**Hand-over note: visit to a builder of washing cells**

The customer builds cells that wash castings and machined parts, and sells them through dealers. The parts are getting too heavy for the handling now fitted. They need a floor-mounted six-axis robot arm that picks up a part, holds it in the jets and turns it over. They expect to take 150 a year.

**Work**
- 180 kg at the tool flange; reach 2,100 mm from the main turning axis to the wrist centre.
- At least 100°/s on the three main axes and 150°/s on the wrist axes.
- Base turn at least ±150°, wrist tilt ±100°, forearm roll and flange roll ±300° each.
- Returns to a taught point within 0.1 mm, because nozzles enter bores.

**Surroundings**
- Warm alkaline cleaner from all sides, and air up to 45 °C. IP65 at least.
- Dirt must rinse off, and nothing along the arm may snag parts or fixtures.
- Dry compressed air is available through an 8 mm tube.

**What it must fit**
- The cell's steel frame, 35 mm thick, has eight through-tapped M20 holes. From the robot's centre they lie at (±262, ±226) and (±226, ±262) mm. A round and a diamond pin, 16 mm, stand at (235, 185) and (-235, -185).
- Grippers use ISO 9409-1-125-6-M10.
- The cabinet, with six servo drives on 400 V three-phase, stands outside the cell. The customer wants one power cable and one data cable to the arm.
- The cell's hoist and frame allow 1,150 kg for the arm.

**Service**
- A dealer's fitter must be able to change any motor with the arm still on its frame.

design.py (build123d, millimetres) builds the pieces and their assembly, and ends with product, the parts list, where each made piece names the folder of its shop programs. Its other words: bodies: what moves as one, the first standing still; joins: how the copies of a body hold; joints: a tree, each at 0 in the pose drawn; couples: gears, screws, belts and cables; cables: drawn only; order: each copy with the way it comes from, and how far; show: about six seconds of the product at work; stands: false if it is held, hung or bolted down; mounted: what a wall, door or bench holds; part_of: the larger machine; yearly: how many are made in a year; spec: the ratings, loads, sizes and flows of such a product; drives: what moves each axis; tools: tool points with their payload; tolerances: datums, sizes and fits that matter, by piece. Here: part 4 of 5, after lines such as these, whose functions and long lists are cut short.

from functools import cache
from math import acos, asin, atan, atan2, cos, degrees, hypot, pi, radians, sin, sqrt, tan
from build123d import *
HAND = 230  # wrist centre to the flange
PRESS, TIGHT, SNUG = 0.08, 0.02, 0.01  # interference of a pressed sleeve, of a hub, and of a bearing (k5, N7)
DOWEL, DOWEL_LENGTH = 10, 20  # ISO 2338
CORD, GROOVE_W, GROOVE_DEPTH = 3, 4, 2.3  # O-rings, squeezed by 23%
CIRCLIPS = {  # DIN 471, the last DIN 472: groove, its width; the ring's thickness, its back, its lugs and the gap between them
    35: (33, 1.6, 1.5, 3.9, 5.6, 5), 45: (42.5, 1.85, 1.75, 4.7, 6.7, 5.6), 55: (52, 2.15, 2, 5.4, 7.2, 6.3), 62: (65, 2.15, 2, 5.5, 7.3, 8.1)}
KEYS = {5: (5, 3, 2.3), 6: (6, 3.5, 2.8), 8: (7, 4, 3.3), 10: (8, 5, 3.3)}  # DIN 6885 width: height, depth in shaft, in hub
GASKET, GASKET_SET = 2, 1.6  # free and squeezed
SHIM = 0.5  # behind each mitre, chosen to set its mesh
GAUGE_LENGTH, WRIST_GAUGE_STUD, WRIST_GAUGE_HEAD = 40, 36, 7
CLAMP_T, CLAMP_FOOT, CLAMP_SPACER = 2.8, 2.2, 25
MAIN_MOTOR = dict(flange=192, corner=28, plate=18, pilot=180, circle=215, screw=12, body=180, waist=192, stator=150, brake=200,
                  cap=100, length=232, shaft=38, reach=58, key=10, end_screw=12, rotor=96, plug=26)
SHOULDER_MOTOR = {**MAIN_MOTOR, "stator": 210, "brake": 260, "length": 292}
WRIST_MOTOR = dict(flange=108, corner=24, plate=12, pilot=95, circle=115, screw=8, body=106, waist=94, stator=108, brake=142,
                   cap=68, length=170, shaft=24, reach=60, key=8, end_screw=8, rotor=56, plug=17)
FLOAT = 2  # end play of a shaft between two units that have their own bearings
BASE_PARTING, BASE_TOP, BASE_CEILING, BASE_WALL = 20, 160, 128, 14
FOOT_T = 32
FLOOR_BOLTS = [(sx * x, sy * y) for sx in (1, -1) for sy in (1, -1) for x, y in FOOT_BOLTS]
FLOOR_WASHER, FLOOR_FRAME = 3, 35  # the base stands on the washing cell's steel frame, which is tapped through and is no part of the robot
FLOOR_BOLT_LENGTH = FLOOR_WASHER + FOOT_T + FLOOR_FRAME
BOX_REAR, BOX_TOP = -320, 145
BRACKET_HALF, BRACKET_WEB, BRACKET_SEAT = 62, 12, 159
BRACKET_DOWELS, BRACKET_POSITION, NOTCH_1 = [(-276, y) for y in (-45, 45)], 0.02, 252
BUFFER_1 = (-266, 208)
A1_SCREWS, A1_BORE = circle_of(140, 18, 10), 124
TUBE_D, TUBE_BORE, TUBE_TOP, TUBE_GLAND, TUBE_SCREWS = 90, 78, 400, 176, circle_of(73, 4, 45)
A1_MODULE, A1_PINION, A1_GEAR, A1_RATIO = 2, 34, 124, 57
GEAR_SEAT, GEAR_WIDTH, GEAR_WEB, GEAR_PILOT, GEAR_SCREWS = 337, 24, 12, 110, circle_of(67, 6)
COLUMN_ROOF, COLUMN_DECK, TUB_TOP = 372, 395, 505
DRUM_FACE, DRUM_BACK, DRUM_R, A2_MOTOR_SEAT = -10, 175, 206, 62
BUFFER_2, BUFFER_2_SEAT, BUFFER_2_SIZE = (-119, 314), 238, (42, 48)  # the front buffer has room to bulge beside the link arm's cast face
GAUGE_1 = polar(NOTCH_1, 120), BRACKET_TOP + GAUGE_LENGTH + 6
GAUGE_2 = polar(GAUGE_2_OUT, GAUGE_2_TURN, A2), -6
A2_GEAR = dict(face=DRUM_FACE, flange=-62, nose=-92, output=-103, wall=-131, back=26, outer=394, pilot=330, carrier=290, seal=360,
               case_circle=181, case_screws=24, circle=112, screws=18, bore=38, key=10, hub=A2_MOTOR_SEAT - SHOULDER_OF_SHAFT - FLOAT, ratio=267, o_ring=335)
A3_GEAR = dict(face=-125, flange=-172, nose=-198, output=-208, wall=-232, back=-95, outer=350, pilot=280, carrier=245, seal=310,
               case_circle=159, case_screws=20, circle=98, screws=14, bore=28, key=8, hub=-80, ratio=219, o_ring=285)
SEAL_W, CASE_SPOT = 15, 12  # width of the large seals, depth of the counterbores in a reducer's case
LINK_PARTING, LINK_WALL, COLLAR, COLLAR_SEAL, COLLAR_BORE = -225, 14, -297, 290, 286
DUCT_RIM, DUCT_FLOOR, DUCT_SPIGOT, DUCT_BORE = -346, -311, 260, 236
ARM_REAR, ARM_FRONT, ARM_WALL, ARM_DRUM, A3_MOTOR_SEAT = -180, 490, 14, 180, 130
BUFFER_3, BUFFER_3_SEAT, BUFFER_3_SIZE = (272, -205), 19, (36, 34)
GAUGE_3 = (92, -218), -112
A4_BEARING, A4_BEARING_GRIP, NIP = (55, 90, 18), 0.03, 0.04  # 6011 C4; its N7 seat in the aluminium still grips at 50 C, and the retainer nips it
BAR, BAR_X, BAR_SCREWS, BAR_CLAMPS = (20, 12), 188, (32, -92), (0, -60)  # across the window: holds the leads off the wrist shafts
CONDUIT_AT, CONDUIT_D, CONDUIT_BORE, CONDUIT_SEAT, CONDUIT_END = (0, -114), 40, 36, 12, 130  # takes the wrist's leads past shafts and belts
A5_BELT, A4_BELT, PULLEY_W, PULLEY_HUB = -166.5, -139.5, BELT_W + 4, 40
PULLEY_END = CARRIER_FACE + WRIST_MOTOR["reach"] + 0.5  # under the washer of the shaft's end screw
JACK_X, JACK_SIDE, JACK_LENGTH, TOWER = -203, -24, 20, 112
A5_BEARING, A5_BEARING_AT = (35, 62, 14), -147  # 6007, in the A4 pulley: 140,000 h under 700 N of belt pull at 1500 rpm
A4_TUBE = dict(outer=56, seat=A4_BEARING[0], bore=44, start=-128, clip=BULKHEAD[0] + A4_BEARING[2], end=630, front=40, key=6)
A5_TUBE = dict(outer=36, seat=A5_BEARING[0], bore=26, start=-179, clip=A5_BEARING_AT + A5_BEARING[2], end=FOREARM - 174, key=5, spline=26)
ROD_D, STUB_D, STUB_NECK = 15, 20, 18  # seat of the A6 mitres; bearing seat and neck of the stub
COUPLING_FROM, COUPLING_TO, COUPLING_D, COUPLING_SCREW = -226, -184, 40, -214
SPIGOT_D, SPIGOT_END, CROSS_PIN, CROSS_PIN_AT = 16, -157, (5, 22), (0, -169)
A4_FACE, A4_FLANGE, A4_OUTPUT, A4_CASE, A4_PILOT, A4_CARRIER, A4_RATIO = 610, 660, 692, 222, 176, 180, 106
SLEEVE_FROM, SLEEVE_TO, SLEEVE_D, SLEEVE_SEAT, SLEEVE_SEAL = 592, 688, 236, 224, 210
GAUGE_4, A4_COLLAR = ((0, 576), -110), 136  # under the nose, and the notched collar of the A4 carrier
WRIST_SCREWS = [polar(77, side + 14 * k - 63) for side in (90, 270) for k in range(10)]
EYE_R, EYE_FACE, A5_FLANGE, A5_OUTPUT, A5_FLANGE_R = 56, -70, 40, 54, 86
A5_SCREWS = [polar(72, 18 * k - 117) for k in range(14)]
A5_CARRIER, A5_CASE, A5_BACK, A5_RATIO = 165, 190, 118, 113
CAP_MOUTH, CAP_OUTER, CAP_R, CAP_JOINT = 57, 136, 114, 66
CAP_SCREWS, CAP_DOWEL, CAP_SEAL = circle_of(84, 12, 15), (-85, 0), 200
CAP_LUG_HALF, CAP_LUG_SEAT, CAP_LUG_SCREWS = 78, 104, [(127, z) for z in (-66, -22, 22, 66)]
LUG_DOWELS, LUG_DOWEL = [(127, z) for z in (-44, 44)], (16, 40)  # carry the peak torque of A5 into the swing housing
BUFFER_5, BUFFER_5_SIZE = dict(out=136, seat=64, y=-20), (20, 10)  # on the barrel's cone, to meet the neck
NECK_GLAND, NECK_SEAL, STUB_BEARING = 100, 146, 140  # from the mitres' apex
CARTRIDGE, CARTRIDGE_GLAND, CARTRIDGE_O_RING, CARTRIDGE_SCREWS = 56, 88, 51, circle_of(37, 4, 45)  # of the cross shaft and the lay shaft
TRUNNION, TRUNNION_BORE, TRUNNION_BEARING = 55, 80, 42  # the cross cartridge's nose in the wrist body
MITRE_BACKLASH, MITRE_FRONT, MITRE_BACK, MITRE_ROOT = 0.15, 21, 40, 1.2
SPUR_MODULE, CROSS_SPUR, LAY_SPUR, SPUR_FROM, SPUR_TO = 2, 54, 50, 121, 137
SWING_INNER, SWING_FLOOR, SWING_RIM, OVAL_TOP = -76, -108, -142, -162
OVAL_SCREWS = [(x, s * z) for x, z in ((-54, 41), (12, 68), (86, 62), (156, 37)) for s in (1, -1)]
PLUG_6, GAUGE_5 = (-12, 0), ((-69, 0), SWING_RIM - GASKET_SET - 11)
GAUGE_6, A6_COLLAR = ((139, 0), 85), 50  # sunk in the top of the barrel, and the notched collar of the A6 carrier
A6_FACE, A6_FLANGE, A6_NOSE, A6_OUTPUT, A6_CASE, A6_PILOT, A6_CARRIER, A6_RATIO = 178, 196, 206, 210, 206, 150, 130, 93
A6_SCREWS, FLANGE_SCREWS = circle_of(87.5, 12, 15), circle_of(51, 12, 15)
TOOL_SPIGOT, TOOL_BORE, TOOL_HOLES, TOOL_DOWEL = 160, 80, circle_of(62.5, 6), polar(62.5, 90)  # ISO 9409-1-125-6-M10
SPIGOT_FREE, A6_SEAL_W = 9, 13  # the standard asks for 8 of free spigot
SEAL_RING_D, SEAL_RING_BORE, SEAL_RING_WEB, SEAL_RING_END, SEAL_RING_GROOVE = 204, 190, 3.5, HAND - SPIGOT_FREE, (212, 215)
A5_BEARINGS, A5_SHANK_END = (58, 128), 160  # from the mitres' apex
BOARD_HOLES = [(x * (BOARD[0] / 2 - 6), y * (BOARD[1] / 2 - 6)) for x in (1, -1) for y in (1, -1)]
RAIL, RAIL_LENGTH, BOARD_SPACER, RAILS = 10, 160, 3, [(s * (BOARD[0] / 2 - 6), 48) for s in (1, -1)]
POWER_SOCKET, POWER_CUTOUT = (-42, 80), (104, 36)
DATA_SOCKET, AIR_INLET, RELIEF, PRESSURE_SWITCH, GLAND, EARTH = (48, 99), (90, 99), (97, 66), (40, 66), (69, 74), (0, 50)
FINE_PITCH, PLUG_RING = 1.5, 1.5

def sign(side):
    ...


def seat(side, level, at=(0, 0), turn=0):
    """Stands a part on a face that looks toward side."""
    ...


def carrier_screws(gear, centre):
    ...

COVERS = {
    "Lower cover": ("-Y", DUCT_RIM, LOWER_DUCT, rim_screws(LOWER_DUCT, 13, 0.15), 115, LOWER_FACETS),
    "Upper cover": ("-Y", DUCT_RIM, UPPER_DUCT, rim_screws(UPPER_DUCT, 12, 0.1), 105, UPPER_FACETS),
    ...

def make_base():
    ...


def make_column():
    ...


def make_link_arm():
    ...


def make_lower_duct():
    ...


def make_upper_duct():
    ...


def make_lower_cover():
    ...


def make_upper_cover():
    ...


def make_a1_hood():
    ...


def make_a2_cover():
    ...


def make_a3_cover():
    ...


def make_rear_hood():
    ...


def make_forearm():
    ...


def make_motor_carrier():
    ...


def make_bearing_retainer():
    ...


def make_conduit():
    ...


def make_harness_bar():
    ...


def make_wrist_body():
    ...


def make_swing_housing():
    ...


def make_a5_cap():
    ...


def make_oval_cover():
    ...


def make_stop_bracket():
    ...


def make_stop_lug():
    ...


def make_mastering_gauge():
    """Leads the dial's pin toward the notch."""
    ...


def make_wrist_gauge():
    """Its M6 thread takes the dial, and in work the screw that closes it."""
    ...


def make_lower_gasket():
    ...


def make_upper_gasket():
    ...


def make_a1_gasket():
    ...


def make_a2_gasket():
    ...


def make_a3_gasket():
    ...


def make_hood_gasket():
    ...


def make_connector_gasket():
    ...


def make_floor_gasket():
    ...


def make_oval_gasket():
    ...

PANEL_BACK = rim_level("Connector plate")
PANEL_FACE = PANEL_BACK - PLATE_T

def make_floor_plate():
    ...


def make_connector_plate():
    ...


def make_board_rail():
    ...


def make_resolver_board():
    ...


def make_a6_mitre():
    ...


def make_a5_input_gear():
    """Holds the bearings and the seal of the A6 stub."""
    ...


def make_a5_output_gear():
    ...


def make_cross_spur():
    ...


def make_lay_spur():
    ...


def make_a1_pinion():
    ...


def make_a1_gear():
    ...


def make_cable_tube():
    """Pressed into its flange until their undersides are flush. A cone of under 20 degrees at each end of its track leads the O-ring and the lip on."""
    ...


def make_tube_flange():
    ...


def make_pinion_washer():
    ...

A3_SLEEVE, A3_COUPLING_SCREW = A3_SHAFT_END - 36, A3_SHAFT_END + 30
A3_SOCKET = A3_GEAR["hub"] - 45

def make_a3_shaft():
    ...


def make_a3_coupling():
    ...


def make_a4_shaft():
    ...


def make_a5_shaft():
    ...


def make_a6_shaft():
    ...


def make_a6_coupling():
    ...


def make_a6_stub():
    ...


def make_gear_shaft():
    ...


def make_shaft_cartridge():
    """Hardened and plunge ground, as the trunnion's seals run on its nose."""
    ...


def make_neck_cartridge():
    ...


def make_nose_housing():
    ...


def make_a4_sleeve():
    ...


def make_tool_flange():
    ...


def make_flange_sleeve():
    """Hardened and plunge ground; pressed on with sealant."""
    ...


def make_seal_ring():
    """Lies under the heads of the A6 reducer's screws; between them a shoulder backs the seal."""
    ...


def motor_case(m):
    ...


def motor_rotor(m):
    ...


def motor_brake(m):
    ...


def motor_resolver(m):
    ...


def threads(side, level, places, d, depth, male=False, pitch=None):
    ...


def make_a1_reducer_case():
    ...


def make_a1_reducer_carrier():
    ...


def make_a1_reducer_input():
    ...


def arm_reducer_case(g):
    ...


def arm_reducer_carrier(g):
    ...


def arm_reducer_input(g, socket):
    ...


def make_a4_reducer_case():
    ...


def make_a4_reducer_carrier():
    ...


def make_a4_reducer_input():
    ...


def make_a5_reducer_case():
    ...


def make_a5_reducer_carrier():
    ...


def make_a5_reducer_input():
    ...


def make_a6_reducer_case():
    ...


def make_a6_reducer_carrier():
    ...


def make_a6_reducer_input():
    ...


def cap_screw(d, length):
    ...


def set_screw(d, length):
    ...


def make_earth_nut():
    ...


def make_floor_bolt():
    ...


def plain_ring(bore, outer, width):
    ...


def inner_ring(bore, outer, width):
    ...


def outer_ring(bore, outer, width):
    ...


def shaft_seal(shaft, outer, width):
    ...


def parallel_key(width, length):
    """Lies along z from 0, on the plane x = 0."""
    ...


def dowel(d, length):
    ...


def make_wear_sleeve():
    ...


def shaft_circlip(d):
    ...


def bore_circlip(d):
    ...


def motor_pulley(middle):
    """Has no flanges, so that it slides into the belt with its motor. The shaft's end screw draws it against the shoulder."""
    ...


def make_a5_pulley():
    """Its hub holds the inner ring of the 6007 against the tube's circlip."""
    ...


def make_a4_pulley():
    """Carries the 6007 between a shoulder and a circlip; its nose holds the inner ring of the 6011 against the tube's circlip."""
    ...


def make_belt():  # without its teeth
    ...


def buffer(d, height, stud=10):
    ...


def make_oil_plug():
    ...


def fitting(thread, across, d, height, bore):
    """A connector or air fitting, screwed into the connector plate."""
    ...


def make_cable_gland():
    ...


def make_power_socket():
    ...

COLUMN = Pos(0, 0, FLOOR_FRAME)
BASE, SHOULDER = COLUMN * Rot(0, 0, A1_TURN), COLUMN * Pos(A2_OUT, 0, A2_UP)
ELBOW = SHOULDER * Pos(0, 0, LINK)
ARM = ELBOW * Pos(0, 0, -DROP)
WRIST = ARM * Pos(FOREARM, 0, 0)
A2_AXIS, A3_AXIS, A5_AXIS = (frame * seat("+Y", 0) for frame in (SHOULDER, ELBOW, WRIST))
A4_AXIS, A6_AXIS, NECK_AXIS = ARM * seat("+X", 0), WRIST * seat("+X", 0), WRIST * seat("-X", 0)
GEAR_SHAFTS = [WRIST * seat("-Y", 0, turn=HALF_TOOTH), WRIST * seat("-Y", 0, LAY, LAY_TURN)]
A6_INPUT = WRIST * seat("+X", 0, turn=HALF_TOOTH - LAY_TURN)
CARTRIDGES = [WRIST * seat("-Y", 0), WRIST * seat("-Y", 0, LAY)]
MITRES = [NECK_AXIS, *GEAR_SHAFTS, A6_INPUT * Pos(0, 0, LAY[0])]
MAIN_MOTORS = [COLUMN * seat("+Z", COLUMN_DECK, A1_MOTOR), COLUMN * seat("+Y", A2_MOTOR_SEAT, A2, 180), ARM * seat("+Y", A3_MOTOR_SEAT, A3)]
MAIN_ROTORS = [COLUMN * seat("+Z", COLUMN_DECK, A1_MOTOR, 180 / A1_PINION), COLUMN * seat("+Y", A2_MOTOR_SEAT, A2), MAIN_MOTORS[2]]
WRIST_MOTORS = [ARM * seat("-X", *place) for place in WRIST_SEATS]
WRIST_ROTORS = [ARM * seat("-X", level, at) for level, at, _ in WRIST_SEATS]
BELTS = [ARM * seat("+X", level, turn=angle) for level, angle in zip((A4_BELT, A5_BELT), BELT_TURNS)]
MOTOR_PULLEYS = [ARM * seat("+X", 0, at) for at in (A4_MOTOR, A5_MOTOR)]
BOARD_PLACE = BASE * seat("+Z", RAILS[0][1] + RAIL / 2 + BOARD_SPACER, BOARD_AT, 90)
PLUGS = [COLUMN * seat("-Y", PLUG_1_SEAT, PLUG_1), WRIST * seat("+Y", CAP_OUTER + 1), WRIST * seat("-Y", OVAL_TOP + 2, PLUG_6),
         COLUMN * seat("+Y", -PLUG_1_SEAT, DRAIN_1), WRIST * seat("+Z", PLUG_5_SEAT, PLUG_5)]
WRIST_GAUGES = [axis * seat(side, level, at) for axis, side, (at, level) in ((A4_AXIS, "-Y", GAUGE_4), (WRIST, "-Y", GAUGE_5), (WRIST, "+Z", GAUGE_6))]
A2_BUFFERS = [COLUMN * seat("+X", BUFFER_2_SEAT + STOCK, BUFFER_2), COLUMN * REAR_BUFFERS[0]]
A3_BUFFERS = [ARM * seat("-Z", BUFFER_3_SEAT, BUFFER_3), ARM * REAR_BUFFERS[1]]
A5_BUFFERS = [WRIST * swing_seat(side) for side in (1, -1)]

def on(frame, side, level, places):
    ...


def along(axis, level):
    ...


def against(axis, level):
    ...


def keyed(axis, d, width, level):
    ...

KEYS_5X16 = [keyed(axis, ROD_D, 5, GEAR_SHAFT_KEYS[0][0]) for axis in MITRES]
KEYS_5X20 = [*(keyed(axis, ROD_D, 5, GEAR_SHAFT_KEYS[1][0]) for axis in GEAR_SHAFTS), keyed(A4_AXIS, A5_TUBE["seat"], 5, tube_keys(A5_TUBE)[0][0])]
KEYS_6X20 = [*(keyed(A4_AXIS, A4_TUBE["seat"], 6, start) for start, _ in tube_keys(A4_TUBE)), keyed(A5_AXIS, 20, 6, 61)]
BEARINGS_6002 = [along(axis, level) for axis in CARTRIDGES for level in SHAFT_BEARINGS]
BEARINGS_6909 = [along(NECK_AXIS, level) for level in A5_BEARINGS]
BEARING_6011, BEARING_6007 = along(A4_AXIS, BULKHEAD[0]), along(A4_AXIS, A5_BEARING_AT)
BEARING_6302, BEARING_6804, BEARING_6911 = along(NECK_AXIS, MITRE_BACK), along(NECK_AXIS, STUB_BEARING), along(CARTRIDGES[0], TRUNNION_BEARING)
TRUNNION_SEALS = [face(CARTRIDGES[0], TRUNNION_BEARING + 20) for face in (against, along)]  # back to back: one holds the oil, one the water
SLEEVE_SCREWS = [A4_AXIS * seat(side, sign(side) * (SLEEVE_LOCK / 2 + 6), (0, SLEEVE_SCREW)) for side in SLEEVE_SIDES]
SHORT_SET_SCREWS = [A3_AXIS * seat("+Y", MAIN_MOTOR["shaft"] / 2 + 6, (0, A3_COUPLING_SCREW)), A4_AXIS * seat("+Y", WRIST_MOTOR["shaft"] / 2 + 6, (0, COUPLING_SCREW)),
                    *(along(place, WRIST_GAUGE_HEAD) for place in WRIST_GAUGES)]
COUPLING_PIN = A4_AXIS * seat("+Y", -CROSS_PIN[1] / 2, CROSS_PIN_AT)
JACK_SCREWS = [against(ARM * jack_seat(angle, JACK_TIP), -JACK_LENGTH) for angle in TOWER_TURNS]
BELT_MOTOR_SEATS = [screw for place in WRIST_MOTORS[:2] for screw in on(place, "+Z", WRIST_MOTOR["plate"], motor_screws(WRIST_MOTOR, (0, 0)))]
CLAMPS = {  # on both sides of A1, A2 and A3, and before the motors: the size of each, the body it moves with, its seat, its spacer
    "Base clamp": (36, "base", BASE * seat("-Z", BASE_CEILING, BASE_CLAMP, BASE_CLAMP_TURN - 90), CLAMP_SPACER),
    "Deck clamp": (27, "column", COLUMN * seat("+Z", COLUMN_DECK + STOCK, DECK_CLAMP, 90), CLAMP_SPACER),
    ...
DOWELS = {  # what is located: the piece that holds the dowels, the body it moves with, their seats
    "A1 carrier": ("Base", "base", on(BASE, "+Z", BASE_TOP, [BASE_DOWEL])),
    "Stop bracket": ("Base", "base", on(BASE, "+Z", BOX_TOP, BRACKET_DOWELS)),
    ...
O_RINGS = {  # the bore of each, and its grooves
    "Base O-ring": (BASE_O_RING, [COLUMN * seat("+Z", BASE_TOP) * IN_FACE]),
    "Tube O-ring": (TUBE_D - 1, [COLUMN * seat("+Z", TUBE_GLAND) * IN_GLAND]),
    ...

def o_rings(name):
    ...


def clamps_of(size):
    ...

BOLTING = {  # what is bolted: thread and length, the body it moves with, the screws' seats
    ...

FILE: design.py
    "A5 cap": ((12, 60), "swing", on(WRIST, "+Y", CAP_LUG_SEAT, CAP_LUG_SCREWS)),
    "Cross cartridge": ((6, 16), "swing", on(CARTRIDGES[0], "+Z", 4 - SWING_FLOOR, CARTRIDGE_SCREWS)),
    "Lay cartridge": ((6, 16), "swing", on(CARTRIDGES[1], "+Z", 4 - SWING_FLOOR, CARTRIDGE_SCREWS)),
    "Cross spur": ((6, 16), "cross shaft", on(GEAR_SHAFTS[0], "+Z", SPUR_TO + 1.6, [(0, 0)])),
    "Lay spur": ((6, 16), "lay shaft", on(GEAR_SHAFTS[1], "+Z", SPUR_TO + 1.6, [(0, 0)])),
    "Oval cover": ((6, 20), "swing", on(WRIST, "-Y", SWING_RIM - GASKET_SET - 9, OVAL_SCREWS)),
    "A6 case": ((8, 35), "swing", on(WRIST, "+X", A6_FLANGE + SEAL_RING_WEB, A6_SCREWS)),
    "Tool flange": ((8, 25), "flange", on(WRIST, "+X", HAND - 9, FLANGE_SCREWS)),
}


def screws_of(*size):
    """Every cap screw of one size, in its place."""
    return [place * cap_screw(*size) for its, _, places in BOLTING.values() if its == size for place in places]


if __name__ == "__main__":
    gauge, wrist_gauge, mitre, gear_shaft, belt = make_mastering_gauge(), make_wrist_gauge(), make_a6_mitre(), make_gear_shaft(), make_belt()
    main_case, main_rotor, main_brake, main_resolver = (part(MAIN_MOTOR) for part in (motor_case, motor_rotor, motor_brake, motor_resolver))
    wrist_case, wrist_rotor, wrist_brake, wrist_resolver = (part(WRIST_MOTOR) for part in (motor_case, motor_rotor, motor_brake, motor_resolver))
    floor_bolt, oil_plug, cartridge, rail, wear_sleeve = make_floor_bolt(), make_oil_plug(), make_shaft_cartridge(), make_board_rail(), make_wear_sleeve()
    assembly = Compound(children=[
        BASE * make_base(),  # Base-1
        *[place * floor_bolt for place in on(BASE, "+Z", FOOT_T + FLOOR_WASHER, FLOOR_BOLTS)],  # Floor bolt
        *[place * plain_ring(21, 37, FLOOR_WASHER) for place in on(BASE, "+Z", FOOT_T, FLOOR_BOLTS)],  # Floor washer
        BASE * make_floor_gasket(),  # Floor gasket-1
        BASE * make_floor_plate(),  # Floor plate-1
        *[BASE * Pos(PANEL_BACK, *at) * rail for at in RAILS],  # Board rail
        *[place * plain_ring(5.7, 10, 1) for place in on(BASE, "-X", PANEL_FACE, RAILS)],  # Bonded seal
        *[place * plain_ring(3.2, 6, BOARD_SPACER) for place in on(BOARD_PLACE, "-Z", 0, BOARD_HOLES)],  # Board spacer
        BOARD_PLACE * make_resolver_board(),  # Resolver board-1
        BASE * make_connector_gasket(),  # Connector gasket-1
        BASE * make_connector_plate(),  # Connector plate-1
        BASE * seat("-X", PANEL_FACE, POWER_SOCKET) * make_power_socket(),  # Power socket-1
        BASE * seat("-X", PANEL_FACE, DATA_SOCKET) * fitting(16, 24, 23, 26, 18),  # Data socket-1
        BASE * seat("-X", PANEL_FACE, AIR_INLET) * fitting(12, 17, 14, 22, 8),  # Air inlet-1
        BASE * seat("-X", PANEL_FACE, RELIEF) * fitting(12, 17, 16, 28, 6),  # Relief valve-1
        BASE * seat("-X", PANEL_FACE, PRESSURE_SWITCH) * fitting(12, 24, 23, 40, 10),  # Pressure switch-1
        BASE * seat("-X", PANEL_FACE, GLAND) * make_cable_gland(),  # Cable gland-1
        BASE * seat("+X", PANEL_BACK, EARTH) * make_earth_nut(),  # Earth nut-1
        BASE * make_stop_bracket(),  # Stop bracket-1
        *[BASE * seat(side, sign(side) * BRACKET_WEB, BUFFER_1) * buffer(50, 20) for side in ("+Y", "-Y")],  # A1 buffer
        BASE * make_cable_tube(),  # Cable tube-1
        BASE * make_tube_flange(),  # Tube flange-1
        BASE * make_a1_reducer_carrier(),  # A1 reducer carrier-1
        COLUMN * make_a1_reducer_case(),  # A1 reducer case-1
        COLUMN * make_a1_reducer_input(),  # A1 reducer input-1
        COLUMN * make_a1_gear(),  # A1 gear-1
        MAIN_ROTORS[0] * make_a1_pinion(),  # A1 pinion-1
        along(MAIN_ROTORS[0], -MAIN_MOTOR["reach"] - 6) * make_pinion_washer(),  # Pinion washer-1
        COLUMN * make_column(),  # Column-1
        COLUMN * make_stop_lug(),  # Stop lug-1
        COLUMN * seat("-Z", COLUMN_ROOF + 13) * shaft_seal(TUBE_D, 110, 12),  # Tube seal-1
        COLUMN * seat("-Z", GAUGE_1[1], GAUGE_1[0]) * gauge,  # Mastering gauge-1
        COLUMN * seat("-Y", GAUGE_2[1], GAUGE_2[0]) * gauge,  # Mastering gauge-2
        *[place * buffer(*BUFFER_2_SIZE) for place in A2_BUFFERS],  # A2 buffer
        *[place * main_case for place in MAIN_MOTORS[::2]],  # Main motor
        *[place * main_rotor for place in MAIN_ROTORS[::2]],  # Main rotor
        *[place * main_brake for place in MAIN_MOTORS[::2]],  # Main brake
        *[place * main_resolver for place in MAIN_MOTORS[::2]],  # Main resolver
        MAIN_MOTORS[1] * motor_case(SHOULDER_MOTOR),  # Shoulder motor-1
        MAIN_ROTORS[1] * motor_rotor(SHOULDER_MOTOR),  # Shoulder rotor-1
        MAIN_MOTORS[1] * motor_brake(SHOULDER_MOTOR),  # Shoulder brake-1
        MAIN_MOTORS[1] * motor_resolver(SHOULDER_MOTOR),  # Shoulder resolver-1
        COLUMN * make_a1_gasket(),  # A1 gasket-1
        COLUMN * make_a1_hood(),  # A1 hood-1
        COLUMN * make_a2_gasket(),  # A2 gasket-1
        COLUMN * make_a2_cover(),  # A2 cover-1
        A2_AXIS * arm_reducer_case(A2_GEAR),  # A2 reducer case-1
        A2_AXIS * arm_reducer_carrier(A2_GEAR),  # A2 reducer carrier-1
        A2_AXIS * arm_reducer_input(A2_GEAR, A2_MOTOR_SEAT - SHOULDER_MOTOR["reach"] - FLOAT),  # A2 reducer input-1
        SHOULDER * make_link_arm(),  # Link arm-1
        along(A2_AXIS, A2_GEAR["flange"] - SEAL_W - 5) * shaft_seal(A2_GEAR["pilot"], A2_GEAR["seal"], SEAL_W),  # A2 seal-1
        along(A3_AXIS, A3_GEAR["flange"] - SEAL_W - 5) * shaft_seal(A3_GEAR["pilot"], A3_GEAR["seal"], SEAL_W),  # A3 seal-1
        *[along(axis, COLLAR + 2) * shaft_seal(DUCT_SPIGOT, COLLAR_SEAL, SEAL_W) for axis in (A2_AXIS, A3_AXIS)],  # Duct seal
        *[axis * wear_sleeve for axis in (A2_AXIS, A3_AXIS)],  # Wear sleeve
        SHOULDER * make_lower_duct(),  # Lower duct-1
        SHOULDER * make_lower_gasket(),  # Lower gasket-1
        SHOULDER * make_lower_cover(),  # Lower cover-1
        ELBOW * make_upper_duct(),  # Upper duct-1
        ELBOW * make_upper_gasket(),  # Upper gasket-1
        ELBOW * make_upper_cover(),  # Upper cover-1
        A3_AXIS * arm_reducer_case(A3_GEAR),  # A3 reducer case-1
        A3_AXIS * arm_reducer_carrier(A3_GEAR),  # A3 reducer carrier-1
        A3_AXIS * arm_reducer_input(A3_GEAR, A3_SOCKET - FLOAT),  # A3 reducer input-1
        A3_AXIS * make_a3_shaft(),  # A3 shaft-1
        A3_AXIS * make_a3_coupling(),  # A3 coupling-1
        keyed(A3_AXIS, A3_GEAR["bore"], 8, A3_SOCKET + 6) * parallel_key(8, 32),  # Key 8x32-1
        keyed(A3_AXIS, MAIN_MOTOR["shaft"], 10, A3_SLEEVE + 2) * parallel_key(10, 32),  # Key 10x32-1
        ARM * make_forearm(),  # Forearm-1
        ARM * seat("-Y", GAUGE_3[1], GAUGE_3[0]) * gauge,  # Mastering gauge-3
        *[place * buffer(*BUFFER_3_SIZE) for place in A3_BUFFERS],  # A3 buffer
        ARM * Pos(BAR_X, A3_MOTOR_SEAT, 0) * make_harness_bar(),  # Harness bar-1
        ARM * make_a3_gasket(),  # A3 gasket-1
        ARM * make_a3_cover(),  # A3 cover-1
        ARM * make_motor_carrier(),  # Motor carrier-1
        ARM * seat("+X", 0, CONDUIT_AT) * make_conduit(),  # Conduit-1
        ARM * make_hood_gasket(),  # Hood gasket-1
        ARM * make_rear_hood(),  # Rear hood-1
        *[place * wrist_case for place in WRIST_MOTORS],  # Wrist motor
        *[place * wrist_rotor for place in WRIST_ROTORS],  # Wrist rotor
        *[place * wrist_brake for place in WRIST_MOTORS],  # Wrist brake
        *[place * wrist_resolver for place in WRIST_MOTORS],  # Wrist resolver
        MOTOR_PULLEYS[0] * motor_pulley(A4_BELT),  # A4 motor pulley-1
        MOTOR_PULLEYS[1] * motor_pulley(A5_BELT),  # A5 motor pulley-1
        *[along(place, PULLEY_END) * plain_ring(9, 28, 3) for place in MOTOR_PULLEYS],  # Pulley washer
        *[place * plain_ring(6.4, 17, 3) for place in BELT_MOTOR_SEATS],  # Motor washer
        *[place * belt for place in BELTS],  # Belt
        A4_AXIS * make_a4_pulley(),  # A4 pulley-1
        A4_AXIS * make_a5_pulley(),  # A5 pulley-1
        A4_AXIS * make_a6_coupling(),  # A6 coupling-1
        along(A4_AXIS, COUPLING_TO) * plain_ring(STUB_NECK + 0.1, 28, 1.5),  # Thrust washer-1
        A4_AXIS * make_a4_shaft(),  # A4 shaft-1
        A4_AXIS * make_bearing_retainer(),  # Bearing retainer-1
        along(A4_AXIS, A4_TUBE["clip"]) * shaft_circlip(A4_TUBE["seat"]),  # A4 circlip-1
        A4_AXIS * make_a5_shaft(),  # A5 shaft-1
        along(A4_AXIS, A5_TUBE["clip"]) * shaft_circlip(A5_TUBE["seat"]),  # A5 circlip-1
        against(A4_AXIS, A5_BEARING_AT) * bore_circlip(A5_BEARING[1]),  # Pulley circlip-1
        A4_AXIS * make_a6_shaft(),  # A6 shaft-1
        COUPLING_PIN * dowel(*CROSS_PIN),  # Cross pin-1
        A4_AXIS * make_nose_housing(),  # Nose housing-1
        A4_AXIS * make_a4_sleeve(),  # A4 sleeve-1
        along(A4_AXIS, SLEEVE_TO - SEAL_W - 1) * shaft_seal(A4_CARRIER, SLEEVE_SEAL, SEAL_W),  # A4 seal-1
        A4_AXIS * make_a4_reducer_case(),  # A4 reducer case-1
        A4_AXIS * make_a4_reducer_carrier(),  # A4 reducer carrier-1
        A4_AXIS * make_a4_reducer_input(),  # A4 reducer input-1
        WRIST * make_wrist_body(),  # Wrist body-1
        NECK_AXIS * make_neck_cartridge(),  # Neck cartridge-1
        NECK_AXIS * make_a5_input_gear(),  # A5 input gear-1

        *[along(NECK_AXIS, level) * plain_ring(45.1, 51, SHIM) for level in (A5_BEARINGS[0] - SHIM, A5_BEARINGS[1] + 12)],  # Neck shim
        along(NECK_AXIS, A5_BEARINGS[1] + 12 + SHIM) * shaft_circlip(45),  # Circlip-1
        against(NECK_AXIS, NECK_SEAL + 8) * shaft_seal(45, 72, 8),  # Neck seal-1
        NECK_AXIS * make_a6_stub(),  # A6 stub-1
        against(NECK_AXIS, MITRE_BACK + 22) * shaft_seal(STUB_D, 35 + PRESS, 7),  # Stub seal-1
        A5_AXIS * make_a5_output_gear(),  # A5 output gear-1
        along(A5_AXIS, A5_OUTPUT + 2 - SHIM) * plain_ring(20.1, 28, SHIM),  # Output shim-1
        A5_AXIS * make_a5_reducer_case(),  # A5 reducer case-1
        A5_AXIS * make_a5_reducer_carrier(),  # A5 reducer carrier-1
        A5_AXIS * make_a5_reducer_input(),  # A5 reducer input-1
        against(A5_AXIS, CAP_MOUTH + SEAL_W + 1) * shaft_seal(A5_CARRIER, CAP_SEAL, SEAL_W),  # A5 seal-1
        WRIST * make_a5_cap(),  # A5 cap-1
        WRIST * make_swing_housing(),  # Swing housing-1
        *[place * buffer(*BUFFER_5_SIZE, 6) for place in A5_BUFFERS],  # A5 buffer
        *[place * wrist_gauge for place in WRIST_GAUGES],  # Wrist gauge
        *[place * shaft_seal(TRUNNION, TRUNNION_BORE, 7) for place in TRUNNION_SEALS],  # Trunnion seal
        *[axis * cartridge for axis in CARTRIDGES],  # Shaft cartridge
        *[axis * gear_shaft for axis in GEAR_SHAFTS],  # Gear shaft
        *[axis * mitre for axis in MITRES],  # A6 mitre
        *[along(axis, MITRE_BACK - SHIM) * plain_ring(ROD_D + 0.1, 21, SHIM) for axis in MITRES],  # Mitre shim
        GEAR_SHAFTS[0] * make_cross_spur(),  # Cross spur-1
        GEAR_SHAFTS[1] * make_lay_spur(),  # Lay spur-1
        *[along(axis, SPUR_TO) * plain_ring(6.4, 18, 1.6) for axis in GEAR_SHAFTS],  # End washer
        WRIST * make_oval_gasket(),  # Oval gasket-1
        WRIST * make_oval_cover(),  # Oval cover-1
        A6_AXIS * make_a6_reducer_case(),  # A6 reducer case-1
        A6_AXIS * make_a6_reducer_carrier(),  # A6 reducer carrier-1
        A6_INPUT * make_a6_reducer_input(),  # A6 reducer input-1
        A6_AXIS * make_seal_ring(),  # Seal ring-1
        along(A6_AXIS, SEAL_RING_END - A6_SEAL_W) * shaft_seal(TOOL_SPIGOT, SEAL_RING_BORE, A6_SEAL_W),  # A6 seal-1
        A6_AXIS * make_tool_flange(),  # Tool flange-1
        A6_AXIS * make_flange_sleeve(),  # Flange sleeve-1
        *clamps_of(36),  # Large clamp
        *clamps_of(27),  # Cable clamp
        *clamps_of(21),  # Small clamp
        *[place * plain_ring(6.4, 14, spacer) for _, _, place, spacer in CLAMPS.values() if spacer],  # Clamp spacer
        *[along(place, -DOWEL_LENGTH / 2) * dowel(DOWEL, DOWEL_LENGTH) for *_, places in DOWELS.values() for place in places],  # Dowel
        *[place * dowel(*LUG_DOWEL) for place in on(WRIST, "+Y", CAP_JOINT - LUG_DOWEL[1] / 2, LUG_DOWELS)],  # Lug dowel
        *[along(place, PLUG_RING) * oil_plug for place in PLUGS],  # Oil plug
        *[place * plain_ring(18.2, 22, PLUG_RING) for place in PLUGS],  # Plug ring
        *o_rings("Base O-ring"),  # Base O-ring
        *o_rings("Tube O-ring"),  # Tube O-ring
        *o_rings("Ring O-ring"),  # Ring O-ring
        *o_rings("A2 O-ring"),  # A2 O-ring
        *o_rings("A3 O-ring"),  # A3 O-ring
        *o_rings("Neck O-ring"),  # Neck O-ring
        *o_rings("Nose O-ring"),  # Nose O-ring
        *o_rings("Wrist O-ring"),  # Wrist O-ring
        *o_rings("Neck cartridge O-ring"),  # Neck cartridge O-ring
        *o_rings("A5 carrier O-ring"),  # A5 carrier O-ring
        *o_rings("A5 case O-ring"),  # A5 case O-ring
        *o_rings("A5 back O-ring"),  # A5 back O-ring
        *o_rings("Cartridge O-ring"),  # Cartridge O-ring
        *o_rings("A6 O-ring"),  # A6 O-ring
        *o_rings("Flange O-ring"),  # Flange O-ring
        *[place * parallel_key(5, 16) for place in KEYS_5X16],  # Key 5x16
        *[place * parallel_key(5, 20) for place in KEYS_5X20],  # Key 5x20
        *[place * parallel_key(6, 20) for place in KEYS_6X20],  # Key 6x20
        *[place * inner_ring(15, 32, 9) for place in BEARINGS_6002],  # 6002 inner ring
        *[place * outer_ring(15, 32, 9) for place in BEARINGS_6002],  # 6002 outer ring
        *[place * inner_ring(45, 68, 12) for place in BEARINGS_6909],  # 6909 inner ring
        *[place * outer_ring(45, 68, 12) for place in BEARINGS_6909],  # 6909 outer ring
        BEARING_6011 * inner_ring(*A4_BEARING),  # 6011 inner ring-1
        BEARING_6011 * outer_ring(*A4_BEARING),  # 6011 outer ring-1
        BEARING_6007 * inner_ring(*A5_BEARING),  # 6007 inner ring-1
        BEARING_6007 * outer_ring(*A5_BEARING),  # 6007 outer ring-1
        BEARING_6804 * inner_ring(20, 32, 7),  # 6804 inner ring-1
        BEARING_6804 * outer_ring(20, 32, 7),  # 6804 outer ring-1
        BEARING_6302 * inner_ring(15, 42, 13),  # 6302 inner ring-1
        BEARING_6302 * outer_ring(15, 42, 13),  # 6302 outer ring-1
        BEARING_6911 * inner_ring(55, 80, 13),  # 6911 inner ring-1
        BEARING_6911 * outer_ring(55, 80, 13),  # 6911 outer ring-1
        *[place * set_screw(4, 6) for place in SLEEVE_SCREWS],  # Set screw M4x6
        *[place * set_screw(6, 6) for place in SHORT_SET_SCREWS],  # Set screw M6x6
        *[place * set_screw(6, JACK_LENGTH) for place in JACK_SCREWS],  # Jack screw
        *screws_of(3, 12),  # Screw M3x12
        *screws_of(5, 12),  # Screw M5x12
        *screws_of(5, 16),  # Screw M5x16
        *screws_of(6, 16),  # Screw M6x16
        *screws_of(6, 20),  # Screw M6x20
        *screws_of(6, 25),  # Screw M6x25
        *screws_of(6, 40),  # Screw M6x40
        *screws_of(8, 16),  # Screw M8x16
        *screws_of(8, 25),  # Screw M8x25
        *screws_of(8, 30),  # Screw M8x30
        *screws_of(8, 35),  # Screw M8x35
        *screws_of(10, 35),  # Screw M10x35
        *screws_of(10, 180),  # Screw M10x180
        *screws_of(12, 30),  # Screw M12x30
        *screws_of(12, 40),  # Screw M12x40
        *screws_of(12, 55),  # Screw M12x55
        *screws_of(12, 60),  # Screw M12x60
        *screws_of(12, 90),  # Screw M12x90
        *screws_of(12, 120),  # Screw M12x120
        *screws_of(16, 50),  # Screw M16x50
        *screws_of(16, 55),  # Screw M16x55
        *screws_of(16, 60),  # Screw M16x60
    ])


# ================================================================ Product
def copies(*names):
    """A name without a number is the piece's only copy."""
    return [name if name.rsplit("-", 1)[-1].isdigit() else f"{name}-1" for name in names]


def numbered(name, *numbers):
    return [f"{name}-{k}" for k in numbers]


def screws(joint):
    """The names of the screws of one bolted joint."""
    size = BOLTING[joint][0]
    owners = [name for name, (its, _, places) in BOLTING.items() if its == size for _ in places]
    return [f"Screw M{size[0]}x{size[1]}-{k}" for k, name in enumerate(owners, 1) if name == joint]


def dowels(*joints):
    owners = [joint for joint, (*_, places) in DOWELS.items() for _ in places]
    return [f"Dowel-{k}" for k, joint in enumerate(owners, 1) if joint in joints]


CLAMP_NAMES = {36: "Large clamp", 27: "Cable clamp", 21: "Small clamp"}


def clamp_parts(name):
    """A clamp's spacer, if it has one, and the clamp."""
    size, *_, spacer = CLAMPS[name]
    same, raised = [other for other, row in CLAMPS.items() if row[0] == size], [other for other, row in CLAMPS.items() if row[-1]]
    return [*([f"Clamp spacer-{raised.index(name) + 1}"] if spacer else []), f"{CLAMP_NAMES[size]}-{same.index(name) + 1}"]


def made(material, finish, *names):
    return {name: {"folder": name.lower().replace(" ", "_"), "material": material, "finish": finish} for name in names}


def unit(name, finish, parts, material="steel"):
    """The parts of one bought unit, each with its grams."""
    return {part: {"bought": name, "finish": finish, "material": material, "grams": grams} for part, grams in parts.items()}


def reducer(axis, name, finish, case, carrier, shaft):
    return unit(f"cycloidal reducer, sealed and oil filled, {name}", finish, {f"{axis} reducer case": case, f"{axis} reducer carrier": carrier, f"{axis} reducer input": shaft})


def bearing(number, kind, grams):
    return unit(f"ball bearing {number}, {kind}", "steel", {f"{number[:4]} inner ring": 0.4 * grams, f"{number[:4]} outer ring": 0.6 * grams})


def seal(name, size, grams):  # one that stands still is drawn at the size of its bore, without the maker's oversize
    return unit(f"rotary shaft seal {size}, FKM", "black rubber", {name: grams}, "rubber FKM")


PLATED = "nickel"
MOTOR_FITTINGS = "24 V brake, resolver and winding thermistor with reinforced insulation"
PIECES = {
    **made("ductile iron", PLATED, "Base", "Column", "Link arm", "Wrist body", "Swing housing", "A5 cap"),
    **made("aluminium A356", PLATED, "Forearm", "Motor carrier", "Lower duct", "Upper duct", "Lower cover", "Upper cover", "A1 hood", "A2 cover", "A3 cover",
           "Rear hood", "Oval cover"),
    **made("aluminium 6061-T6", PLATED, "Nose housing"),
    **made("aluminium 6061-T6", "aluminium", "Board rail", "Harness bar", "Conduit"),
    **made("stainless steel 304", "blackened steel", "Seal ring"),
    **made("stainless steel 304", "stainless steel", "Stop bracket", "Stop lug", "Mastering gauge", "Wrist gauge", "Floor plate", "Connector plate", "Cable tube",
           "A4 sleeve", "Tool flange", "Bearing retainer"),
    **made("stainless steel 420", "stainless steel", "Shaft cartridge", "Flange sleeve"),
    **made("case-hardening steel 16MnCr5", "steel", "A1 pinion", "A1 gear", "A5 input gear", "A5 output gear", "A6 mitre", "Cross spur", "Lay spur", "A6 stub"),
    **made("steel C45", "steel", "Tube flange", "Pinion washer", "A3 shaft", "A3 coupling", "A4 shaft", "A5 shaft", "A6 shaft", "A6 coupling", "Gear shaft",
           "Neck cartridge"),
    **made("rubber FKM", "black rubber", "Floor gasket", "Connector gasket", "A1 gasket", "A2 gasket", "A3 gasket", "Lower gasket", "Upper gasket", "Hood gasket",
           "Oval gasket"),
    **made("FR4", "green", "Resolver board"),
    **unit(f"AC servomotor 400 V 5.4 kW, 36 N m at standstill, 5000 rpm, with flange and shaft seal, {MOTOR_FITTINGS}", "black paint",
           {"Main motor": 15000, "Main rotor": 8000, "Main brake": 4400, "Main resolver": 600}),
    **unit(f"AC servomotor 400 V 8.2 kW, 52 N m at standstill, 5000 rpm, with flange and shaft seal, {MOTOR_FITTINGS}", "black paint",
           {"Shoulder motor": 21000, "Shoulder rotor": 12000, "Shoulder brake": 5000, "Shoulder resolver": 600}),
    **unit(f"AC servomotor 400 V 2.5 kW, 9.5 N m at standstill, 5000 rpm, with 24 mm shaft and reinforced bearing for a belt, {MOTOR_FITTINGS}", "black paint",
           {"Wrist motor": 4800, "Wrist rotor": 2300, "Wrist brake": 1400, "Wrist resolver": 300}),
    **reducer("A1", f"hollow, 3200 N m, {A1_RATIO} to 1", PLATED, 46000, 58000, 6000),
    **reducer("A2", f"7900 N m at 10 rpm, 17500 N m in starting and stopping, {A2_GEAR['ratio']} to 1", PLATED, 32000, 60000, 3000),
    **reducer("A3", f"4000 N m, {A3_GEAR['ratio']} to 1", PLATED, 21000, 35500, 1500),
    **reducer("A4", f"hollow, with mastering notch, 1100 N m, {A4_RATIO} to 1", PLATED, 8000, 11400, 600),
    **reducer("A5", f"1000 N m, {A5_RATIO} to 1", PLATED, 3800, 5900, 300),
    **reducer("A6", f"with mastering notch, 600 N m, {A6_RATIO} to 1", PLATED, 4600, 5200, 200),
    **{f"{number} {ring} ring": {"bought": f"BEARING {number}"} for number in (6002, 6804) for ring in ("inner", "outer")},  # the 6002 open, the 6804 sealed
    **bearing("6909, 45 x 68 x 12", "open", 130), **bearing("6302, 15 x 42 x 13", "open", 82), **bearing("6911, 55 x 80 x 13", "open", 185),
    **bearing("6011, 55 x 90 x 18", "sealed 2RS, C4", 390), **bearing("6007, 35 x 62 x 14", "sealed 2RS", 155),
    **seal("Tube seal", "90 x 110 x 12", 55), **seal("A2 seal", "330 x 360 x 15", 420), **seal("A3 seal", "280 x 310 x 15", 360),
    **seal("Duct seal", "260 x 290 x 15", 330), **seal("A4 seal", "180 x 210 x 15", 230), **seal("A5 seal", "165 x 200 x 15", 230),
    **seal("A6 seal", "160 x 190 x 13", 190), **seal("Trunnion seal", "55 x 80 x 7", 32), **seal("Neck seal", "45 x 72 x 8", 32), **seal("Stub seal", "20 x 35 x 7", 9),
    **unit("shaft wear sleeve 255 x 260 x 24, hardened and plunge ground", "stainless steel", {"Wear sleeve": 370}, "stainless steel 440C"),
    **unit("timing belt 8MGT-456, 21 wide, carbon cords", "black rubber", {"Belt": 45}, "rubber"),
    **unit("timing pulley 8M, 24 teeth, long hub, bore 24", "steel", {"A4 motor pulley": 620}),
    **unit("timing pulley 8M, 24 teeth, bore 24", "steel", {"A5 motor pulley": 560}),
    **unit("timing pulley 8M, 32 teeth, flanged, finish bored 55 and 62", "steel", {"A4 pulley": 610}),
    **unit("timing pulley 8M, 32 teeth, flanged, bore 35", "steel", {"A5 pulley": 760}),
    **unit("shim ring DIN 988 15 x 21 x 0.5", "steel", {"Mitre shim": 0.7}), **unit("shim ring DIN 988 20 x 28 x 0.5", "steel", {"Output shim": 1.2}),
    **unit("bearing shim 45 x 51 x 0.5", "steel", {"Neck shim": 1.7}),
    **{f"Key {w}x{length}": {"bought": f"parallel key DIN 6885 A {w} x {KEYS[w][0]} x {length}", "finish": "steel", "material": "steel C45",
                             "grams": round(w * KEYS[w][0] * length * 0.0075)} for w, length in ((5, 16), (5, 20), (6, 20), (8, 32), (10, 32))},
    **{name: {"bought": f"{kind} {d} x {CIRCLIPS[d][2]}, groove {CIRCLIPS[d][0]} x {CIRCLIPS[d][1]}", "finish": "blackened steel", "material": "spring steel", "grams": grams}
       for name, kind, d, grams in (("Circlip", "shaft circlip DIN 471", 45, 7.2), ("A4 circlip", "shaft circlip DIN 471", 55, 11.4),
                                    ("A5 circlip", "shaft circlip DIN 471", 35, 4.1), ("Pulley circlip", "bore circlip DIN 472", 62, 12))},
    **{name: {"bought": f"cable clamp {size} mm, rubber-lined steel, M6", "finish": "zinc steel", "material": "steel", "grams": size - 6} for size, name in CLAMP_NAMES.items()},
    **unit(f"spacer sleeve 6.4 x 14 x {CLAMP_SPACER}", "aluminium", {"Clamp spacer": 8}, "aluminium"),
    **unit(f"spacer sleeve 3.2 x 6 x {BOARD_SPACER}", "aluminium", {"Board spacer": 0.2}, "aluminium"),
    **{name: {"bought": f"ORING {bore}x{CORD}", "material": "rubber FKM"} for name, (bore, _) in O_RINGS.items()},
    **unit("sealing ring DIN 7603 A 18 x 22 x 1.5", "copper", {"Plug ring": 1.6}, "copper"),
    **unit("bonded seal M5, 5.7 x 10 x 1", "stainless steel", {"Bonded seal": 0.4}, "stainless steel 316"),
    "Dowel": {"bought": f"ISO2338 {DOWEL}x{DOWEL_LENGTH}"}, "Cross pin": {"bought": f"ISO2338 {CROSS_PIN[0]}x{CROSS_PIN[1]}"},
    **unit("hardened dowel pin ISO 8734 16 x 40", "steel", {"Lug dowel": 62}, "hardened steel"),
    "Floor washer": {"bought": "ISO7089 M20", "finish": "stainless steel"},
    **unit("thrust washer 18 x 28 x 1.5", "bronze", {"Thrust washer": 5}, "phosphor bronze"),
    **unit("large washer ISO 7093, M6", "steel", {"End washer": 3}), **unit("large washer DIN 440, 9 x 28 x 3", "steel", {"Pulley washer": 13}),
    **unit("thick washer DIN 7349, 6.4 x 17 x 3", "steel", {"Motor washer": 4.6}),
    **unit("rubber buffer 50 x 20, stud M10 cut to 11", "black rubber", {"A1 buffer": 80}, "rubber"),
    **unit("rubber buffer 42 x 48, stud M10 cut to 11", "black rubber", {"A2 buffer": 110}, "rubber"),
    **unit("rubber buffer 36 x 34, stud M10 cut to 11", "black rubber", {"A3 buffer": 65}, "rubber"),
    **unit("rubber buffer 20 x 10, stud M6 cut to 11", "black rubber", {"A5 buffer": 10}, "rubber"),
    **unit("screw plug DIN 908, M18 x 1.5", "stainless steel", {"Oil plug": 32}, "stainless steel 316"),
    **unit("modular motor socket 690 V, 9 poles and earth of 80 A, 9 poles of 25 A, 12 poles of 10 A, keyed, IP67", "grey paint", {"Power socket": 420}, "aluminium"),
    **unit("circular data socket M23, 12 poles, keyed, IP67", "stainless steel", {"Data socket": 70}, "stainless steel 316"),
    **unit("push-in air fitting 8 mm, M12 x 1.5", "stainless steel", {"Air inlet": 25}, "stainless steel 316"),
    **unit("relief valve 0.4 bar, M12 x 1.5", "stainless steel", {"Relief valve": 40}, "stainless steel 316"),
    **unit("pressure switch 0.1 bar, 24 V, M12 x 1.5, IP69K, with its lead", "stainless steel", {"Pressure switch": 90}, "stainless steel 316"),
    **unit("cable gland M12 x 1.5 for 3 to 6 mm, IP69K", "stainless steel", {"Cable gland": 16}, "stainless steel 316"),
    "Earth nut": {"bought": "ISO4032 M8", "finish": "stainless steel"},
    **{f"Set screw {size}": {"bought": f"ISO4026 {size}", "finish": "stainless steel"} for size in ("M4x6", "M6x6")},
    "Jack screw": {"bought": f"ISO4026 M6x{JACK_LENGTH}", "finish": "stainless steel"},
    "Floor bolt": {"bought": f"ISO4017 M20x{FLOOR_BOLT_LENGTH}", "finish": "stainless steel", "hosted": True},
    # From M8 on the screws are stainless of class 109, and all are set in a compound that locks and seals them
    **{f"Screw M{d}x{length}": {"bought": f"ISO4762 M{d}x{length}", "finish": "stainless steel"} for (d, length), *_ in BOLTING.values()},
}


def stud(d, length, pitch=None):
    return threads("+Z", 0, [(0, 0)], d, length, True, pitch)


THREADS = {
    "Column": threads("-Z", GAUGE_1[1], [GAUGE_1[0]], 10, 14) + threads("-Y", GAUGE_2[1], [GAUGE_2[0]], 10, 14),
    "Forearm": threads("-Y", GAUGE_3[1], [GAUGE_3[0]], 10, 14),
    "Nose housing": threads("-Y", GAUGE_4[1], [GAUGE_4[0]], 10, WRIST_GAUGE_STUD),
    "Swing housing": threads("-Y", SWING_RIM, [GAUGE_5[0]], 10, 26) + threads("+Z", GAUGE_6[1], [GAUGE_6[0]], 10, WRIST_GAUGE_STUD + 2),
    "Mastering gauge": stud(10, 11), "Wrist gauge": stud(10, WRIST_GAUGE_STUD), "Oil plug": stud(18, 12),
    "A1 buffer": stud(10, 11), "A2 buffer": stud(10, 11), "A3 buffer": stud(10, 11), "A5 buffer": stud(6, 11),
    "Data socket": stud(16, 8, FINE_PITCH), **{name: stud(12, 8, FINE_PITCH) for name in ("Air inlet", "Relief valve", "Pressure switch", "Cable gland")},
    **{f"{size} rotor": threads("-Z", -m["reach"], [(0, 0)], m["end_screw"], 28) for size, m in (("Main", MAIN_MOTOR), ("Wrist", WRIST_MOTOR))},
    "A1 reducer carrier": threads("-Z", BASE_TOP, A1_SCREWS, 16, 32),
    "A1 reducer input": threads("+Z", GEAR_SEAT, GEAR_SCREWS, 8, 17),
    "A2 reducer carrier": threads("-Z", A2_GEAR["output"], carrier_screws(A2_GEAR, (0, 0)), 16, 32),
    "A3 reducer carrier": threads("-Z", A3_GEAR["output"], carrier_screws(A3_GEAR, (0, 0)), 16, 32),
    "A4 reducer carrier": threads("+Z", A4_OUTPUT, WRIST_SCREWS, 10, 25),
    "A5 reducer case": threads("+Z", A5_BACK, CAP_SCREWS, 8, 18),
    "A5 reducer carrier": threads("-Z", A5_OUTPUT, A5_SCREWS, 8, 19),
    "A6 reducer carrier": threads("+Z", A6_OUTPUT, FLANGE_SCREWS, 8, 18),
}


def motor(axis):
    """The standing parts of an axis' motor, then its rotor."""
    size, k = {1: ("Main", 1), 2: ("Shoulder", 1), 3: ("Main", 2)}.get(axis, ("Wrist", axis - 3))
    return [f"{size} {part}-{k}" for part in ("motor", "brake", "resolver", "rotor")]


BODIES = {
    "base": ["Base"],
    "column": ["Column", "A1 reducer case", "Stop lug", "Tube seal", *numbered("Mastering gauge", 1, 2), *numbered("Oil plug", 1, 4), *numbered("Plug ring", 1, 4),
               *numbered("A2 buffer", 1, 2), "A1 gasket", "A1 hood", "A2 gasket", "A2 cover", "A2 reducer case", "Lower duct", "Wear sleeve-1", "Lower gasket", "Lower cover",
               *motor(1)[:3], *motor(2)[:3], "Ring O-ring", "A2 O-ring", "Neck O-ring-1"],
    "A1 input": ["A1 reducer input", "A1 gear"],
    "A1 rotor": [motor(1)[3], "A1 pinion", "Pinion washer"],
    "link arm": ["Link arm", "A2 reducer carrier", "A3 reducer carrier", "A2 seal", "A3 seal", "Duct seal-1", "Duct seal-2"],
    "A2 rotor": [motor(2)[3], "A2 reducer input"],
    "forearm": ["Forearm", "A3 reducer case", "Upper duct", "Wear sleeve-2", "Upper gasket", "Upper cover", "Mastering gauge-3", *numbered("A3 buffer", 1, 2), "A3 gasket",
                "A3 cover", "Harness bar", "Motor carrier", "Conduit", "Hood gasket", "Rear hood", "Belt-1", "Belt-2", *numbered("Jack screw", 1, 2),
                *numbered("Motor washer", *range(1, 9)), "Nose housing", "Wrist gauge-1", "Set screw M6x6-3", "A4 sleeve", "A4 seal", "A4 reducer case", "6011 outer ring",
                "Bearing retainer", "A3 O-ring", "Neck O-ring-2", *numbered("Nose O-ring", 1, 2), *numbered("Set screw M4x6", 1, 2),
                *(part for axis in (3, 4, 5, 6) for part in motor(axis)[:3])],
    "A3 rotor": [motor(3)[3], "A3 coupling", "Set screw M6x6-1", "A3 shaft", "Key 8x32", "Key 10x32", "A3 reducer input"],
    "wrist": ["Wrist body", "A4 reducer carrier", "Neck cartridge", "Neck seal", "A5 reducer carrier", "6911 outer ring", *numbered("6909 outer ring", 1, 2),
              *numbered("Trunnion seal", 1, 2), "Oil plug-5", "Plug ring-5", "Wrist O-ring", "Neck cartridge O-ring", "A5 carrier O-ring"],
    "A4 shaft": ["A4 shaft", "A4 pulley", "A4 reducer input", "6011 inner ring", "A4 circlip", "6007 outer ring", "Pulley circlip", *numbered("Key 6x20", 1, 2)],
    "A4 rotor": [motor(4)[3], "A4 motor pulley", "Pulley washer-1"],
    "swing": ["Swing housing", "A5 cap", "A5 reducer case", "A5 seal", "6911 inner ring", "Oval gasket", "Oval cover", *numbered("Oil plug", 2, 3),
              *numbered("Shaft cartridge", 1, 2), "A6 reducer case", "Seal ring", "A6 seal", *numbered("6002 outer ring", 1, 2, 3, 4), *numbered("Plug ring", 2, 3),
              "A5 case O-ring", "A5 back O-ring", *numbered("Cartridge O-ring", 1, 2), *numbered("A6 O-ring", 1, 2), *numbered("Lug dowel", 1, 2),
              *numbered("A5 buffer", 1, 2), *numbered("Wrist gauge", 2, 3), *numbered("Set screw M6x6", 4, 5)],
    "A5 input": ["A5 output gear", "Output shim", "A5 reducer input", "Key 6x20-3"],
    "A5 shaft": ["A5 shaft", "A5 pulley", "Key 5x20-3", "6007 inner ring", "A5 circlip", "A5 input gear", "Circlip", *numbered("Neck shim", 1, 2), "6302 outer ring",
                 "6804 outer ring", "Stub seal", *numbered("6909 inner ring", 1, 2)],
    "A5 rotor": [motor(5)[3], "A5 motor pulley", "Pulley washer-2"],
    "flange": ["Tool flange", "Flange sleeve", "A6 reducer carrier", "Flange O-ring"],
    "A6 input": ["A6 reducer input", "A6 mitre-4", "Mitre shim-4", "Key 5x16-4"],
    "lay shaft": ["Gear shaft-2", "A6 mitre-3", "Mitre shim-3", "Lay spur", "End washer-2", "Key 5x16-3", "Key 5x20-2", *numbered("6002 inner ring", 3, 4)],
    "cross shaft": ["Gear shaft-1", "A6 mitre-2", "Mitre shim-2", "Cross spur", "End washer-1", "Key 5x16-2", "Key 5x20-1", *numbered("6002 inner ring", 1, 2)],
    "thrust washer": ["Thrust washer"],
    "A6 rotor": [motor(6)[3], "A6 coupling", "Set screw M6x6-2", "A6 shaft", "Cross pin", "A6 stub", "A6 mitre-1", "Mitre shim-1", "Key 5x16-1",
                 "6302 inner ring", "6804 inner ring"],
}


def small_parts(body):
    """The screws, dowels and harness clamps that move with a body."""
    return [*(screw for joint, (_, its, _) in BOLTING.items() if its == body for screw in screws(joint)),
            *dowels(*(joint for joint, (_, its, _) in DOWELS.items() if its == body)),
            *(part for name, (_, its, *_) in CLAMPS.items() if its == body for part in clamp_parts(name))]


PRESSED = {  # a piece, and what is pressed into or onto it; keys carry the hubs' torque
    "Tube flange": ["Cable tube"],
    "Column": ["Tube seal"],
    "Link arm": ["A2 seal", "A3 seal", "Duct seal-1", "Duct seal-2"],
    "Lower duct": ["Wear sleeve-1"],
    "Upper duct": ["Wear sleeve-2"],
    "A3 shaft": ["A3 coupling", "Key 8x32", "Key 10x32"],
    "Forearm": ["6011 outer ring"],
    "Motor carrier": ["Conduit"],
    "A4 sleeve": ["A4 seal"],
    "A4 shaft": ["A4 pulley", "6011 inner ring", *numbered("Key 6x20", 1, 2)],
    "A4 pulley": ["6007 outer ring"],
    "A5 shaft": ["A5 pulley", "6007 inner ring", "Key 5x20-3"],
    "Cross pin": ["A6 coupling", "A6 shaft"],
    "A6 stub": ["6302 inner ring", "6804 inner ring", "Key 5x16-1", "A6 mitre-1"],
    "Neck cartridge": [*numbered("6909 outer ring", 1, 2), "Neck seal"],
    "A5 input gear": ["6302 outer ring", "6804 outer ring", "Stub seal", *numbered("6909 inner ring", 1, 2)],
    "A5 output gear": ["A5 reducer input", "Key 6x20-3"],
    "Shaft cartridge-1": ["6911 inner ring", *numbered("6002 outer ring", 1, 2)],
    "Shaft cartridge-2": numbered("6002 outer ring", 3, 4),
    "Gear shaft-1": ["A6 mitre-2", "Key 5x16-2", "Key 5x20-1", *numbered("6002 inner ring", 1, 2)],
    "Gear shaft-2": ["A6 mitre-3", "Key 5x16-3", "Key 5x20-2", *numbered("6002 inner ring", 3, 4)],
    "Wrist body": [*numbered("Trunnion seal", 1, 2), "6911 outer ring"],
    "Swing housing": numbered("Lug dowel", 1, 2),
    "A5 cap": ["A5 seal"],
    "A6 reducer input": ["A6 mitre-4", "Key 5x16-4"],
    "Seal ring": ["A6 seal"],
    "Tool flange": ["Flange sleeve"],
}
SNAPPED = {"Circlip": "A5 input gear", "A4 circlip": "A4 shaft", "A5 circlip": "A5 shaft", "Pulley circlip": "A4 pulley"}


def bracket_holes(side):
    """Both dowels of the stop bracket take the buffers' blow, so both holes are round, and closely placed."""
    inside = BOX_TOP - sign(side) * DOWEL / 2
    return {"features": [{"at": [*at, inside], "size": "H7", "position": BRACKET_POSITION} for at in BRACKET_DOWELS]}


def hinge(name, on_body, moves, axis, limits=None):
    """A hinge about the z axis of a place."""
    joint = {"name": name, "type": "hinge", "on": on_body, "moves": moves, "at": list(axis.position), "axis": [round(c) for c in Plane(axis).z_dir]}
    return {**joint, "range": limits} if limits else joint


def couple(follows, drive, ratio, *between, **more):
    return {"follows": follows, "drive": drive, "ratio": ratio, "between": copies(*between), **more}


def through_reducer(follows, axis, ratio, output):
    return couple(follows, axis, ratio, f"{axis} reducer input", f"{axis} reducer {output}", unit=True)


def drive(axis, rated, peak, speed, **more):
    return {"joint": f"A{axis}", "by": motor(axis)[::3], "rated": rated, "peak": peak, "speed": speed, "brake": True, **more}


# ---- Order of assembly
def put(names, side=None, travel=0, frame=COLUMN):
    """Pieces that come in from a side of a frame."""
    step = {"put": [name if name[0] == "@" else copies(name)[0] for name in ([names] if isinstance(names, str) else names)]}
    return {**step, "from": list(Plane(frame * seat(side, 0)).z_dir), "travel": travel} if side else step


def bolt(joint, travel=0):
    (_, length), _, places = BOLTING[joint]
    return {"put": screws(joint), "from": list(Plane(places[0]).z_dir), "travel": travel or length + 2}


def led(names, *path):
    return {"put": names, "path": [list(move) for move in path]}


def fit(joint, side, travel, frame=COLUMN, names=None):
    return [put(names or joint, side, travel, frame), bolt(joint)]


def group(name, *steps):
    return {"group": name, "steps": list(steps)}


def close(cover, gasket, frame=COLUMN, travel=40):
    side = COVERS[cover][0]
    return [put(gasket, side, travel, frame), *fit(cover, side, travel, frame)]


def rings(number, k=1):
    return [f"{number} inner ring-{k}", f"{number} outer ring-{k}"]


def gearbox(axis):
    return [f"{axis} reducer {part}" for part in ("case", "carrier", "input")]


def gear_cartridge(name, k):
    axis = GEAR_SHAFTS[k - 1]
    return group(name, put(f"Shaft cartridge-{k}"), put(f"Cartridge O-ring-{k}", "-Z", 55, axis), put(rings(6002, 2 * k - 1), "-Z", 12, axis),
                 put(f"Gear shaft-{k}", "+Z", 100, axis), put(rings(6002, 2 * k), "+Z", 42, axis), put(f"Mitre shim-{k + 1}", "-Z", 22, axis),
                 put(f"Key 5x16-{k + 1}", "+X", 8, axis), put(f"A6 mitre-{k + 1}", "-Z", 22, axis))


def belt_motor(axis, travel):
    name, k = f"A{axis} motor", axis - 3
    return [group(name, put(motor(axis)), put(f"{name} pulley", "+X", 60), *fit(f"{name} pulley", "+X", 12, names=f"Pulley washer-{k}")), put(f"@{name}", "-X", travel)]


def screwed_in(name, places, travel, *numbers):
    return [put(f"{name}-{k}", "+Z", travel, places[k - 1]) for k in numbers]


def wrist_gauge_steps(k):
    return [*screwed_in("Wrist gauge", WRIST_GAUGES, WRIST_GAUGE_STUD + 12, k), *screwed_in("Set screw M6x6", SHORT_SET_SCREWS, 8, k + 2)]


def clamp_steps(name, travel):
    return [*(put(part, "+Z", travel, CLAMPS[name][2]) for part in clamp_parts(name)), bolt(name)]


def plug(k):
    return [put(f"Plug ring-{k}", "+Z", 5, PLUGS[k - 1]), put(f"Oil plug-{k}", "+Z", 14, PLUGS[k - 1])]


def spur_wheel(name, k):
    return [put(f"Key 5x20-{k}", "+X", 6, GEAR_SHAFTS[k - 1]), put(name, "-Y", 40), *fit(name, "-Y", 10, names=f"End washer-{k}")]


def duct_steps(name, k):
    return [group(f"{name} duct", put(f"{name} duct"), put([f"Wear sleeve-{k}", f"Neck O-ring-{k}"], "+Y", 28)),
            *fit(f"{name} duct", "-Y", 30, names=f"@{name} duct"), *clamp_steps(f"{name} clamp", 20)]
